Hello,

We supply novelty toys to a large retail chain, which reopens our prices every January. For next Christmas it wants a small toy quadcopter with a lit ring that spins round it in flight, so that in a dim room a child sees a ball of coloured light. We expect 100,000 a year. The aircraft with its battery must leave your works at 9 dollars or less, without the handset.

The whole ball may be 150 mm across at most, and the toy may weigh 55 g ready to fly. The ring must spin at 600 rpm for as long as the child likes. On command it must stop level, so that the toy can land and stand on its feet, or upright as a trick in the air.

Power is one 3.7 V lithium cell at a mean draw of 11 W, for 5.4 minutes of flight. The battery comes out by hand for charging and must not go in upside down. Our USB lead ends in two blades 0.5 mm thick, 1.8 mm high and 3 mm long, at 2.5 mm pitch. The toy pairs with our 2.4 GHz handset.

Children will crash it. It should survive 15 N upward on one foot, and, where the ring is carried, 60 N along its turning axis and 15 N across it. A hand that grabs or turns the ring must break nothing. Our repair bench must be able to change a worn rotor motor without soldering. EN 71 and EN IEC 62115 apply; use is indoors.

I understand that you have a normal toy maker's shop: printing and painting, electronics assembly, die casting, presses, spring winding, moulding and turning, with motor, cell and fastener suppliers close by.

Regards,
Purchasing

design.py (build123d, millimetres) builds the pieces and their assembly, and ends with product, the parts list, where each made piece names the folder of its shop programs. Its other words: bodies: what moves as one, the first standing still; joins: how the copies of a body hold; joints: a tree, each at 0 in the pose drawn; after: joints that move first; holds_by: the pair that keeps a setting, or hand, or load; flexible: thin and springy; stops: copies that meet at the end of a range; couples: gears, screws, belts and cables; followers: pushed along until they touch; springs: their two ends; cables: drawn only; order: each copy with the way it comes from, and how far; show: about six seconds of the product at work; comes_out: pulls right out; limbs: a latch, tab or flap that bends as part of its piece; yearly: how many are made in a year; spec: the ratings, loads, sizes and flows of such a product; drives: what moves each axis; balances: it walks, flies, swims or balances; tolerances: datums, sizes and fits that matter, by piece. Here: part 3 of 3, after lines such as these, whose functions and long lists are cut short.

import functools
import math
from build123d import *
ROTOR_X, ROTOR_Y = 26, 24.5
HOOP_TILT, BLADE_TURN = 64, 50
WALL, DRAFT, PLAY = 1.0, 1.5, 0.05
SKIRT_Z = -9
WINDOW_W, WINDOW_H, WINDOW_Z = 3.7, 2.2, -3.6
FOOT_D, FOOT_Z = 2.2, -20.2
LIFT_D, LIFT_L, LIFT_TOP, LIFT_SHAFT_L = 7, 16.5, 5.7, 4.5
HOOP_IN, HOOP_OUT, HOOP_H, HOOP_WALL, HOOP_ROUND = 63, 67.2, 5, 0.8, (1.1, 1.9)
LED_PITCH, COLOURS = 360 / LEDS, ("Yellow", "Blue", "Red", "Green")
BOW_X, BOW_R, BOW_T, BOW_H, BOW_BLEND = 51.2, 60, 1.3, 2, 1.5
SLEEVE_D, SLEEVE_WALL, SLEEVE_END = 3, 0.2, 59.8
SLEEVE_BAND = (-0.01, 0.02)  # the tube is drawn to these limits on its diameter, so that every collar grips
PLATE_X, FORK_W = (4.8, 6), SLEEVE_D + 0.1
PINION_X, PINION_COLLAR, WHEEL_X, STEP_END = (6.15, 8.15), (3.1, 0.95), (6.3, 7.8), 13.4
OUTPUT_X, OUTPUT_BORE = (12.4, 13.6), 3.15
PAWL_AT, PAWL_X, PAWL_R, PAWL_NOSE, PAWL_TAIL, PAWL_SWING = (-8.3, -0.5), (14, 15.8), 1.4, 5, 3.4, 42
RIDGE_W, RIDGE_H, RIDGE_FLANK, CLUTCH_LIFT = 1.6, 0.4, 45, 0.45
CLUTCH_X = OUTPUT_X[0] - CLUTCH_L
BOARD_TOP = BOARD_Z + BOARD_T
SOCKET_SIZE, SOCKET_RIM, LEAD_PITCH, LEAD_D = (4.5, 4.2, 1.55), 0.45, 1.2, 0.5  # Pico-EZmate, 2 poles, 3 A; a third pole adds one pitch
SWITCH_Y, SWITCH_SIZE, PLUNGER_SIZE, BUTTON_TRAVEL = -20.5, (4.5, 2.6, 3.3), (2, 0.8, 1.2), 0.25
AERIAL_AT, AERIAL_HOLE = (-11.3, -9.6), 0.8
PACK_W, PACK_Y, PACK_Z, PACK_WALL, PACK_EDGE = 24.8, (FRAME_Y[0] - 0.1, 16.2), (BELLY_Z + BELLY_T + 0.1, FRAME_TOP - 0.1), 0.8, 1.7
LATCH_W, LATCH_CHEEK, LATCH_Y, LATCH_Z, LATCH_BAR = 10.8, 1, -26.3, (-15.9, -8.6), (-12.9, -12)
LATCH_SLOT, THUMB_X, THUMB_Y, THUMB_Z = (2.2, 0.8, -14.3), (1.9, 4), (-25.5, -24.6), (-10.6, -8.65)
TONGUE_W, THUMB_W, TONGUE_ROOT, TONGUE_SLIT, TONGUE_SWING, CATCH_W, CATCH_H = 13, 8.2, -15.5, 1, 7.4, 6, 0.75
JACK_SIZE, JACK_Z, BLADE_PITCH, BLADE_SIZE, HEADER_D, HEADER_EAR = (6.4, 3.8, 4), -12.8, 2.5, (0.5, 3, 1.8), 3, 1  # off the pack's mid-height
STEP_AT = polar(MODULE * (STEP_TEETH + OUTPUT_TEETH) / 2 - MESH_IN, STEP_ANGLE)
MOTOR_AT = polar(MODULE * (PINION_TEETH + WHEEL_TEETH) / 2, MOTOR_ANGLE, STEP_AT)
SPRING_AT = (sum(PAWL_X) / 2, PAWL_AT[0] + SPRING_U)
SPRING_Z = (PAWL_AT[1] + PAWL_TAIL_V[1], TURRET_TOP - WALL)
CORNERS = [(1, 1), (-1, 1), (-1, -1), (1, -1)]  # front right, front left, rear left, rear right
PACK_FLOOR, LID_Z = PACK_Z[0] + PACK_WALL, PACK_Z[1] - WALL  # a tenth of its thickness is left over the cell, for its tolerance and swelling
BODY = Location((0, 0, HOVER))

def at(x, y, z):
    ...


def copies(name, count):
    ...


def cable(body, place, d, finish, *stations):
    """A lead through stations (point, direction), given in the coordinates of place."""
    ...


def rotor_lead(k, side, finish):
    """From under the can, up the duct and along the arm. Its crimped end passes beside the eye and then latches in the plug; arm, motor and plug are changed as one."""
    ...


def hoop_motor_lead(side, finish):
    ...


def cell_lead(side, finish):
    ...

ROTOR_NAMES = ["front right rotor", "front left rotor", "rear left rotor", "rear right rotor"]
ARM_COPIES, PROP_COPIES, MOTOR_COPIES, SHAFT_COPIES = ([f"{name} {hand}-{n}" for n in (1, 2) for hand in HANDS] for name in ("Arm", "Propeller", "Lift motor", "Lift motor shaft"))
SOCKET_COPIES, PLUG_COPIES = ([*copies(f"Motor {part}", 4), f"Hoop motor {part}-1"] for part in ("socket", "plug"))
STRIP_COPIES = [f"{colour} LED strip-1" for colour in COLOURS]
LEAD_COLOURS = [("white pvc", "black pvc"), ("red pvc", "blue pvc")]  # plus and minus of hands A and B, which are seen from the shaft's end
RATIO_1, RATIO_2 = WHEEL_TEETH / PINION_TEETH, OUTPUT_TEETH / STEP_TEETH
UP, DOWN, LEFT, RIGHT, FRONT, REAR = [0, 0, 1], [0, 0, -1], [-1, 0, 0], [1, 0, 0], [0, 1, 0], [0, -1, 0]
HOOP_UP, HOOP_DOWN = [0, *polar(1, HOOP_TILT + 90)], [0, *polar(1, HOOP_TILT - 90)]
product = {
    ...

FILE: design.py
    "bodies": {
        "frame": ["Lower frame-1"],
        **{name: [SHAFT_COPIES[k], PROP_COPIES[k]] for k, name in enumerate(ROTOR_NAMES)},
        "hoop": ["Axle core-1", "Long sleeve-1", "Short sleeve-1", "Clutch dog-1", "Clutch spring-1", "Sensor magnet-1", *copies("Collar", 3),
                 *copies("Brace", 2), *copies("Hoop half", 2), *STRIP_COPIES, *copies("Strip clip", 2)],
        "output gear": ["Output gear-1"],
        "compound gear": ["Compound gear-1"],
        "hoop motor": ["Hoop motor shaft-1", "Motor pinion-1"],
        "pawl": ["Pawl-1"],
        "button": ["Power switch plunger-1", "Power button-1"],
        "pack": ["Battery tray-1", "Battery lid-1", "Cell-1", "Cell protection-1", "Battery socket-1"],
    },
    "joins": [
        *[[motor, arm, "press"] for motor, arm in zip(MOTOR_COPIES, ARM_COPIES)],
        *[[f"Motor cap-{k + 1}", arm, "snap"] for k, arm in enumerate(ARM_COPIES)],
        *[[f"Motor cap-{k + 1}", motor, "press"] for k, motor in enumerate(MOTOR_COPIES)],
        *[[prop, shaft, "press"] for prop, shaft in zip(PROP_COPIES, SHAFT_COPIES)],
        ["Hoop motor-1", "Gear carrier-1", "press"], ["Motor pinion-1", "Hoop motor shaft-1", "press"],
        ["Gear pin-1", "Gear carrier-1", "press"], ["Pawl pin-1", "Gear carrier-1", "press"],
        ["Clutch dog-1", "Axle core-1", "press"], ["Long sleeve-1", "Axle core-1", "glue"], ["Short sleeve-1", "Axle core-1", "glue"],
        ["Collar-1", "Short sleeve-1", "press"], ["Collar-2", "Long sleeve-1", "press"], ["Collar-3", "Long sleeve-1", "press"],
        ["Sensor magnet-1", "Long sleeve-1", "glue"], ["Brace-1", "Short sleeve-1", "glue"], ["Brace-2", "Long sleeve-1", "glue"],
        ["Hoop half-2", "Hoop half-1", "snap"], ["Battery lid-1", "Battery tray-1", "snap"],
        ["Strip clip-1", STRIP_COPIES[0], "solder"], ["Strip clip-2", STRIP_COPIES[2], "solder"],
        *[[STRIP_COPIES[k], STRIP_COPIES[k - 1], "solder"] for k in range(len(COLOURS))],
        *[[part, "Main board-1", "solder"] for part in (*SOCKET_COPIES, *copies("Brush", 2), "Power switch-1", "Barometer-1", "Battery header-1", "Angle sensor-1")],
        *[[plug, socket, "press"] for plug, socket in zip(PLUG_COPIES, SOCKET_COPIES)],  # the plugs latch by friction and come out again
        ["Barometer foam-1", "Main board-1", "glue"],
        ["Cell protection-1", "Cell-1", "solder"],  # the cell's maker spot-welds its tabs to this board
    ],
    "joints": [
        *[{"name": name, "type": "hinge", "on": "frame", "moves": name, "at": at(a * ROTOR_X, b * ROTOR_Y, LIFT_TOP), "axis": [0, 0, a * b]} for name, (a, b) in zip(ROTOR_NAMES, CORNERS)],
        # The motor turns the hoop without end only forward. Backward a stop pin meets the pawl, level or upright; a hand or a landing slips the clutch.
        {"name": "hoop", "type": "hinge", "on": "frame", "moves": "hoop", "at": at(0, 0, 0), "axis": RIGHT},
        {"name": "clutch", "type": "slide", "on": "hoop", "moves": "output gear", "at": at(OUTPUT_X[0], 0, 0), "axis": LEFT, "range": [0, CLUTCH_LIFT], "holds_by": ["Output gear-1", "Clutch dog-1"]},
        {"name": "compound gear", "type": "hinge", "on": "frame", "moves": "compound gear", "at": at(WHEEL_X[1], *STEP_AT), "axis": RIGHT},
        {"name": "hoop motor", "type": "hinge", "on": "frame", "moves": "hoop motor", "at": at(PLATE_X[0], *MOTOR_AT), "axis": RIGHT},
        {"name": "pawl", "type": "hinge", "on": "frame", "moves": "pawl", "at": at(SPRING_AT[0], *PAWL_AT), "axis": LEFT, "range": [0, PAWL_SWING]},
        # The switch's own spring returns the button, which only bears on the plunger
        {"name": "button", "type": "slide", "on": "frame", "moves": "button", "at": at(0, SWITCH_Y, WINDOW_Z), "axis": FRONT, "range": [0, BUTTON_TRAVEL]},
        {"name": "pack", "type": "slide", "on": "frame", "moves": "pack", "at": at(0, 0, JACK_Z), "axis": REAR, "range": [0, PACK_Y[1] - LATCH_Y], "comes_out": True,
         "after": {"latch": TONGUE_SWING}, "holds_by": ["Battery lid-1", "Upper shell-1"]},
    ],
    "limbs": [{"name": "latch", "of": "Battery lid-1", "box": [[-TONGUE_W / 2 - 0.5, LATCH_Y, THUMB_Z[0] - 1], [TONGUE_W / 2 + 0.5, TONGUE_ROOT, SKIRT_Z + 1]],
               "at": at(0, TONGUE_ROOT, LID_Z + WALL / 2), "axis": RIGHT, "range": [0, TONGUE_SWING]}],
    "stops": [{"joint": "pawl", "at": 0, "between": ["Pawl-1", "Gear carrier-1"]},
              {"joint": "clutch", "at": 0, "between": ["Output gear-1", "Clutch dog-1"]}, {"joint": "clutch", "at": CLUTCH_LIFT, "between": ["Output gear-1", "Collar-3"]},
              {"joint": "button", "at": BUTTON_TRAVEL, "between": ["Power switch plunger-1", "Power switch-1"]},
              {"joint": "pack", "at": 0, "between": ["Battery socket-1", "Battery header-1"]}],
    "couples": [{"follows": "compound gear", "drive": "hoop", "ratio": -RATIO_2, "between": ["Compound gear-1", "Output gear-1"]},
                {"follows": "hoop motor", "drive": "compound gear", "ratio": -RATIO_1, "between": ["Motor pinion-1", "Compound gear-1"]}],
    "followers": [{"joint": "pawl", "between": ["Pawl-1", "Output gear-1"], "toward": -1}],
    "springs": [{"copy": "Pawl spring-1", "from": ["pawl", at(*SPRING_AT, SPRING_Z[0])], "to": ["frame", at(*SPRING_AT, SPRING_Z[1])]},
                {"copy": "Clutch spring-1", "from": ["hoop", at(CLUTCH_X, 0, 0)], "to": ["output gear", at(OUTPUT_X[0], 0, 0)]}],
    "drives": [*[{"joint": name, "by": [MOTOR_COPIES[k], SHAFT_COPIES[k]], "rated": 0.0008, "peak": 0.0018, "speed": 200000} for k, name in enumerate(ROTOR_NAMES)],
               {"joint": "hoop", "by": ["Hoop motor-1", "Hoop motor shaft-1"], "rated": 0.002, "peak": 0.005, "speed": 3600}],

    # Rails: VBAT, 3.7 V from the cell through socket and header, 6.5 A at full throttle and about 3 A in a hover; 3 V from regulator U5, 40 mA.
    # Button SW1 toggles latch U7, which switches U5: without 3 V every drive and the LEDs are off, whatever U1 does, and 12 uA flows. U1 can clear the latch too.
    # Rotors: VBAT, sockets J1 to J4, two leads each through the arm, transistors Q1 to Q4 with diodes D1 to D4, 1.5 A at full throttle.
    # In each rotor's plug the white or red lead is pole 1, on VBAT; the black or blue lead is pole 2, on the transistor.
    # Shunts R11 to R14 tell U1 each rotor's current; it cuts a blocked one (3.5 A) after 0.2 s.
    # Hoop motor: VBAT, bridge Q7 to Q10 with a gate line for each way, three-pole socket J5, two leads, 0.8 A stalled. Angle sensor U6: 3 V, its output to the processor U1.
    # In the hoop motor's plug the white lead is pole 3, which is plus while the hoop runs forward; the black lead is pole 1.
    # LED strips: VBAT, Q5, resettable fuse F1 of 0.25 A, right brush, short sleeve, clip; back by the other clip, long sleeve and left brush, 0.16 A.
    # Radio U2 with its aerial, inertial sensor U3 and barometer U4: 3 V.
    "cables": [
        *[rotor_lead(k, side, finish) for k in range(4) for side, finish in zip((-1, 1), LEAD_COLOURS[k % 2])],
        *[hoop_motor_lead(side, finish) for side, finish in zip((1, -1), LEAD_COLOURS[0])],
        cell_lead(1, "red pvc"), cell_lead(-1, "black pvc"),
        cable("frame", BODY, LEAD_D, "grey pvc", ((*AERIAL_AT, BOARD_TOP), UP), ((AERIAL_AT[0], AERIAL_AT[1] + 2, BOARD_TOP + 2), FRONT), ((AERIAL_AT[0], 4, BOARD_TOP + 2), FRONT),
              ((AERIAL_AT[0], 6.5, -1), UP), ((AERIAL_AT[0] + 3, 6.5, 2.4), RIGHT), ((0, 6.5, 2.4), RIGHT)),
    ],
    "order": [
        {"put": ["Lower frame-1"]},
        {"group": "drive unit", "steps": [
            {"put": ["Main board-1"]},
            {"put": [*SOCKET_COPIES, *copies("Brush", 2), "Barometer-1", "Angle sensor-1"], "from": UP, "travel": 10},
            {"put": ["Power switch-1", "Power switch plunger-1"], "from": UP, "travel": 10},
            {"put": ["Battery header-1"], "from": DOWN, "travel": 10},
            {"put": ["Barometer foam-1"], "from": UP, "travel": 10},
            {"group": "gearbox", "steps": [
                {"put": ["Gear carrier-1"]},
                {"put": ["Gear pin-1", "Pawl pin-1"], "from": RIGHT, "travel": 15},
                {"put": ["Hoop motor-1", "Hoop motor shaft-1"], "from": LEFT, "travel": 15},
                {"put": ["Motor pinion-1"], "from": RIGHT, "travel": 12},
                {"put": ["Compound gear-1"], "from": RIGHT, "travel": 12},
                {"group": "axle", "steps": [
                    {"put": ["Axle core-1"]},
                    *[{"put": [copy], "from": RIGHT, "travel": 55} for copy in ("Clutch dog-1", "Short sleeve-1", "Collar-1", "Hub-1", "Brace-1")],
                    *[{"put": [copy], "from": LEFT, "travel": 85}
                      for copy in ("Long sleeve-1", "Output gear-1", "Clutch spring-1", "Collar-3", "Sensor magnet-1", "Collar-2", "Hub-2", "Brace-2")]]},
                {"put": ["@axle"], "path": [[STEP_END - OUTPUT_X[0] + 0.15, 0, 0], [0, 0, 15]]},  # into the fork, then sideways into mesh
                {"put": ["Pawl-1"], "path": [[PAWL_X[1] - PAWL_X[0] + 0.15, 0, 0], [0, 0, 15]]}]},
            {"put": ["@gearbox"], "from": UP, "travel": 40},
            {"put": copies("Carrier screw", 2), "from": DOWN, "travel": 15},
            {"put": ["Hoop motor plug-1"], "from": UP, "travel": 15}]},
        {"put": ["@drive unit"], "from": UP, "travel": 45},
        *[step for k, arm in enumerate(ARM_COPIES) for step in (
            {"group": f"arm {k + 1}", "steps": [
                {"put": [arm]},
                {"put": [MOTOR_COPIES[k], SHAFT_COPIES[k]], "from": UP, "travel": 20},
                {"put": [f"Motor cap-{k + 1}"], "from": UP, "travel": 18}]},
            {"put": [f"@arm {k + 1}"], "from": UP, "travel": 35})],
        {"put": copies("Motor plug", 4), "from": UP, "travel": 20},
        {"put": ["Pawl spring-1"], "from": UP, "travel": 12},
        {"group": "cover", "steps": [{"put": ["Upper shell-1"]}, {"put": ["Power button-1"], "path": [[0, 3, 0], [0, 0, -10]]}]},
        {"put": ["@cover"], "from": UP, "travel": 25},
        {"put": copies("Shell screw", 4), "from": DOWN, "travel": 22},
        {"group": "lit half", "steps": [
            {"put": ["Hoop half-1"]},
            {"group": "light ring", "steps": [  # soldered and lit on a jig, away from all plastic
                {"put": STRIP_COPIES[:1]},
                *[{"put": [strip], "from": HOOP_UP, "travel": 10} for strip in STRIP_COPIES[1:]],
                {"put": copies("Strip clip", 2), "from": HOOP_DOWN, "travel": 10}]},
            {"put": ["@light ring"], "from": HOOP_UP, "travel": 10}]},
        {"put": ["@lit half"], "from": HOOP_DOWN, "travel": 50},
        {"put": ["Hoop half-2"], "from": HOOP_UP, "travel": 50},
        {"put": PROP_COPIES, "from": UP, "travel": 8},
        {"group": "pack", "steps": [
            {"put": ["Battery tray-1"]},
            {"put": ["Cell-1", "Cell protection-1"], "from": UP, "travel": 12},
            {"put": ["Battery socket-1"], "from": UP, "travel": 12},
            {"put": ["Battery lid-1"], "from": UP, "travel": 10}]},
        {"put": ["@pack"], "from": REAR, "travel": 45},
    ],
    "show": [
        {"light": True, "move": {name: 1080 for name in ROTOR_NAMES}, "seconds": 1.2},
        {"move": {**{name: 5400 for name in ROTOR_NAMES}, "hoop": 720}, "seconds": 3.5, "steady": True},
        {"move": {**{name: 6840 for name in ROTOR_NAMES}, "hoop": 1125 - HOOP_TILT}, "seconds": 1.3},
        {"move": {**{name: 7560 for name in ROTOR_NAMES}, "hoop": 1082 - HOOP_TILT}, "seconds": 0.6},
    ],
    "tolerances": {sleeve: {"features": [{"at": [0, 0, SLEEVE_D], "d": SLEEVE_D, "size": SLEEVE_BAND}]} for sleeve in ("Long sleeve", "Short sleeve")},
    # The loads are a hard landing on one foot, a knock on the axle's end, along it and across it, and the most that the clutch passes.
    "spec": {"grams": 49, "volts": 3.7, "watts": 11, "run_hours": 0.09,
             "loads": [{"on": "Arm A-1", "newtons": 15, "way": UP, "at": at(ROTOR_X, ROTOR_Y, FOOT_Z)},
                       {"on": "Brace-1", "newtons": 15, "way": UP, "at": at(BOW_X, 0, 0)}, {"on": "Brace-1", "newtons": 60, "way": LEFT, "at": at(HOOP_IN, 0, 0)},
                       {"joint": "hoop", "newton_metres": 0.026}]},
}
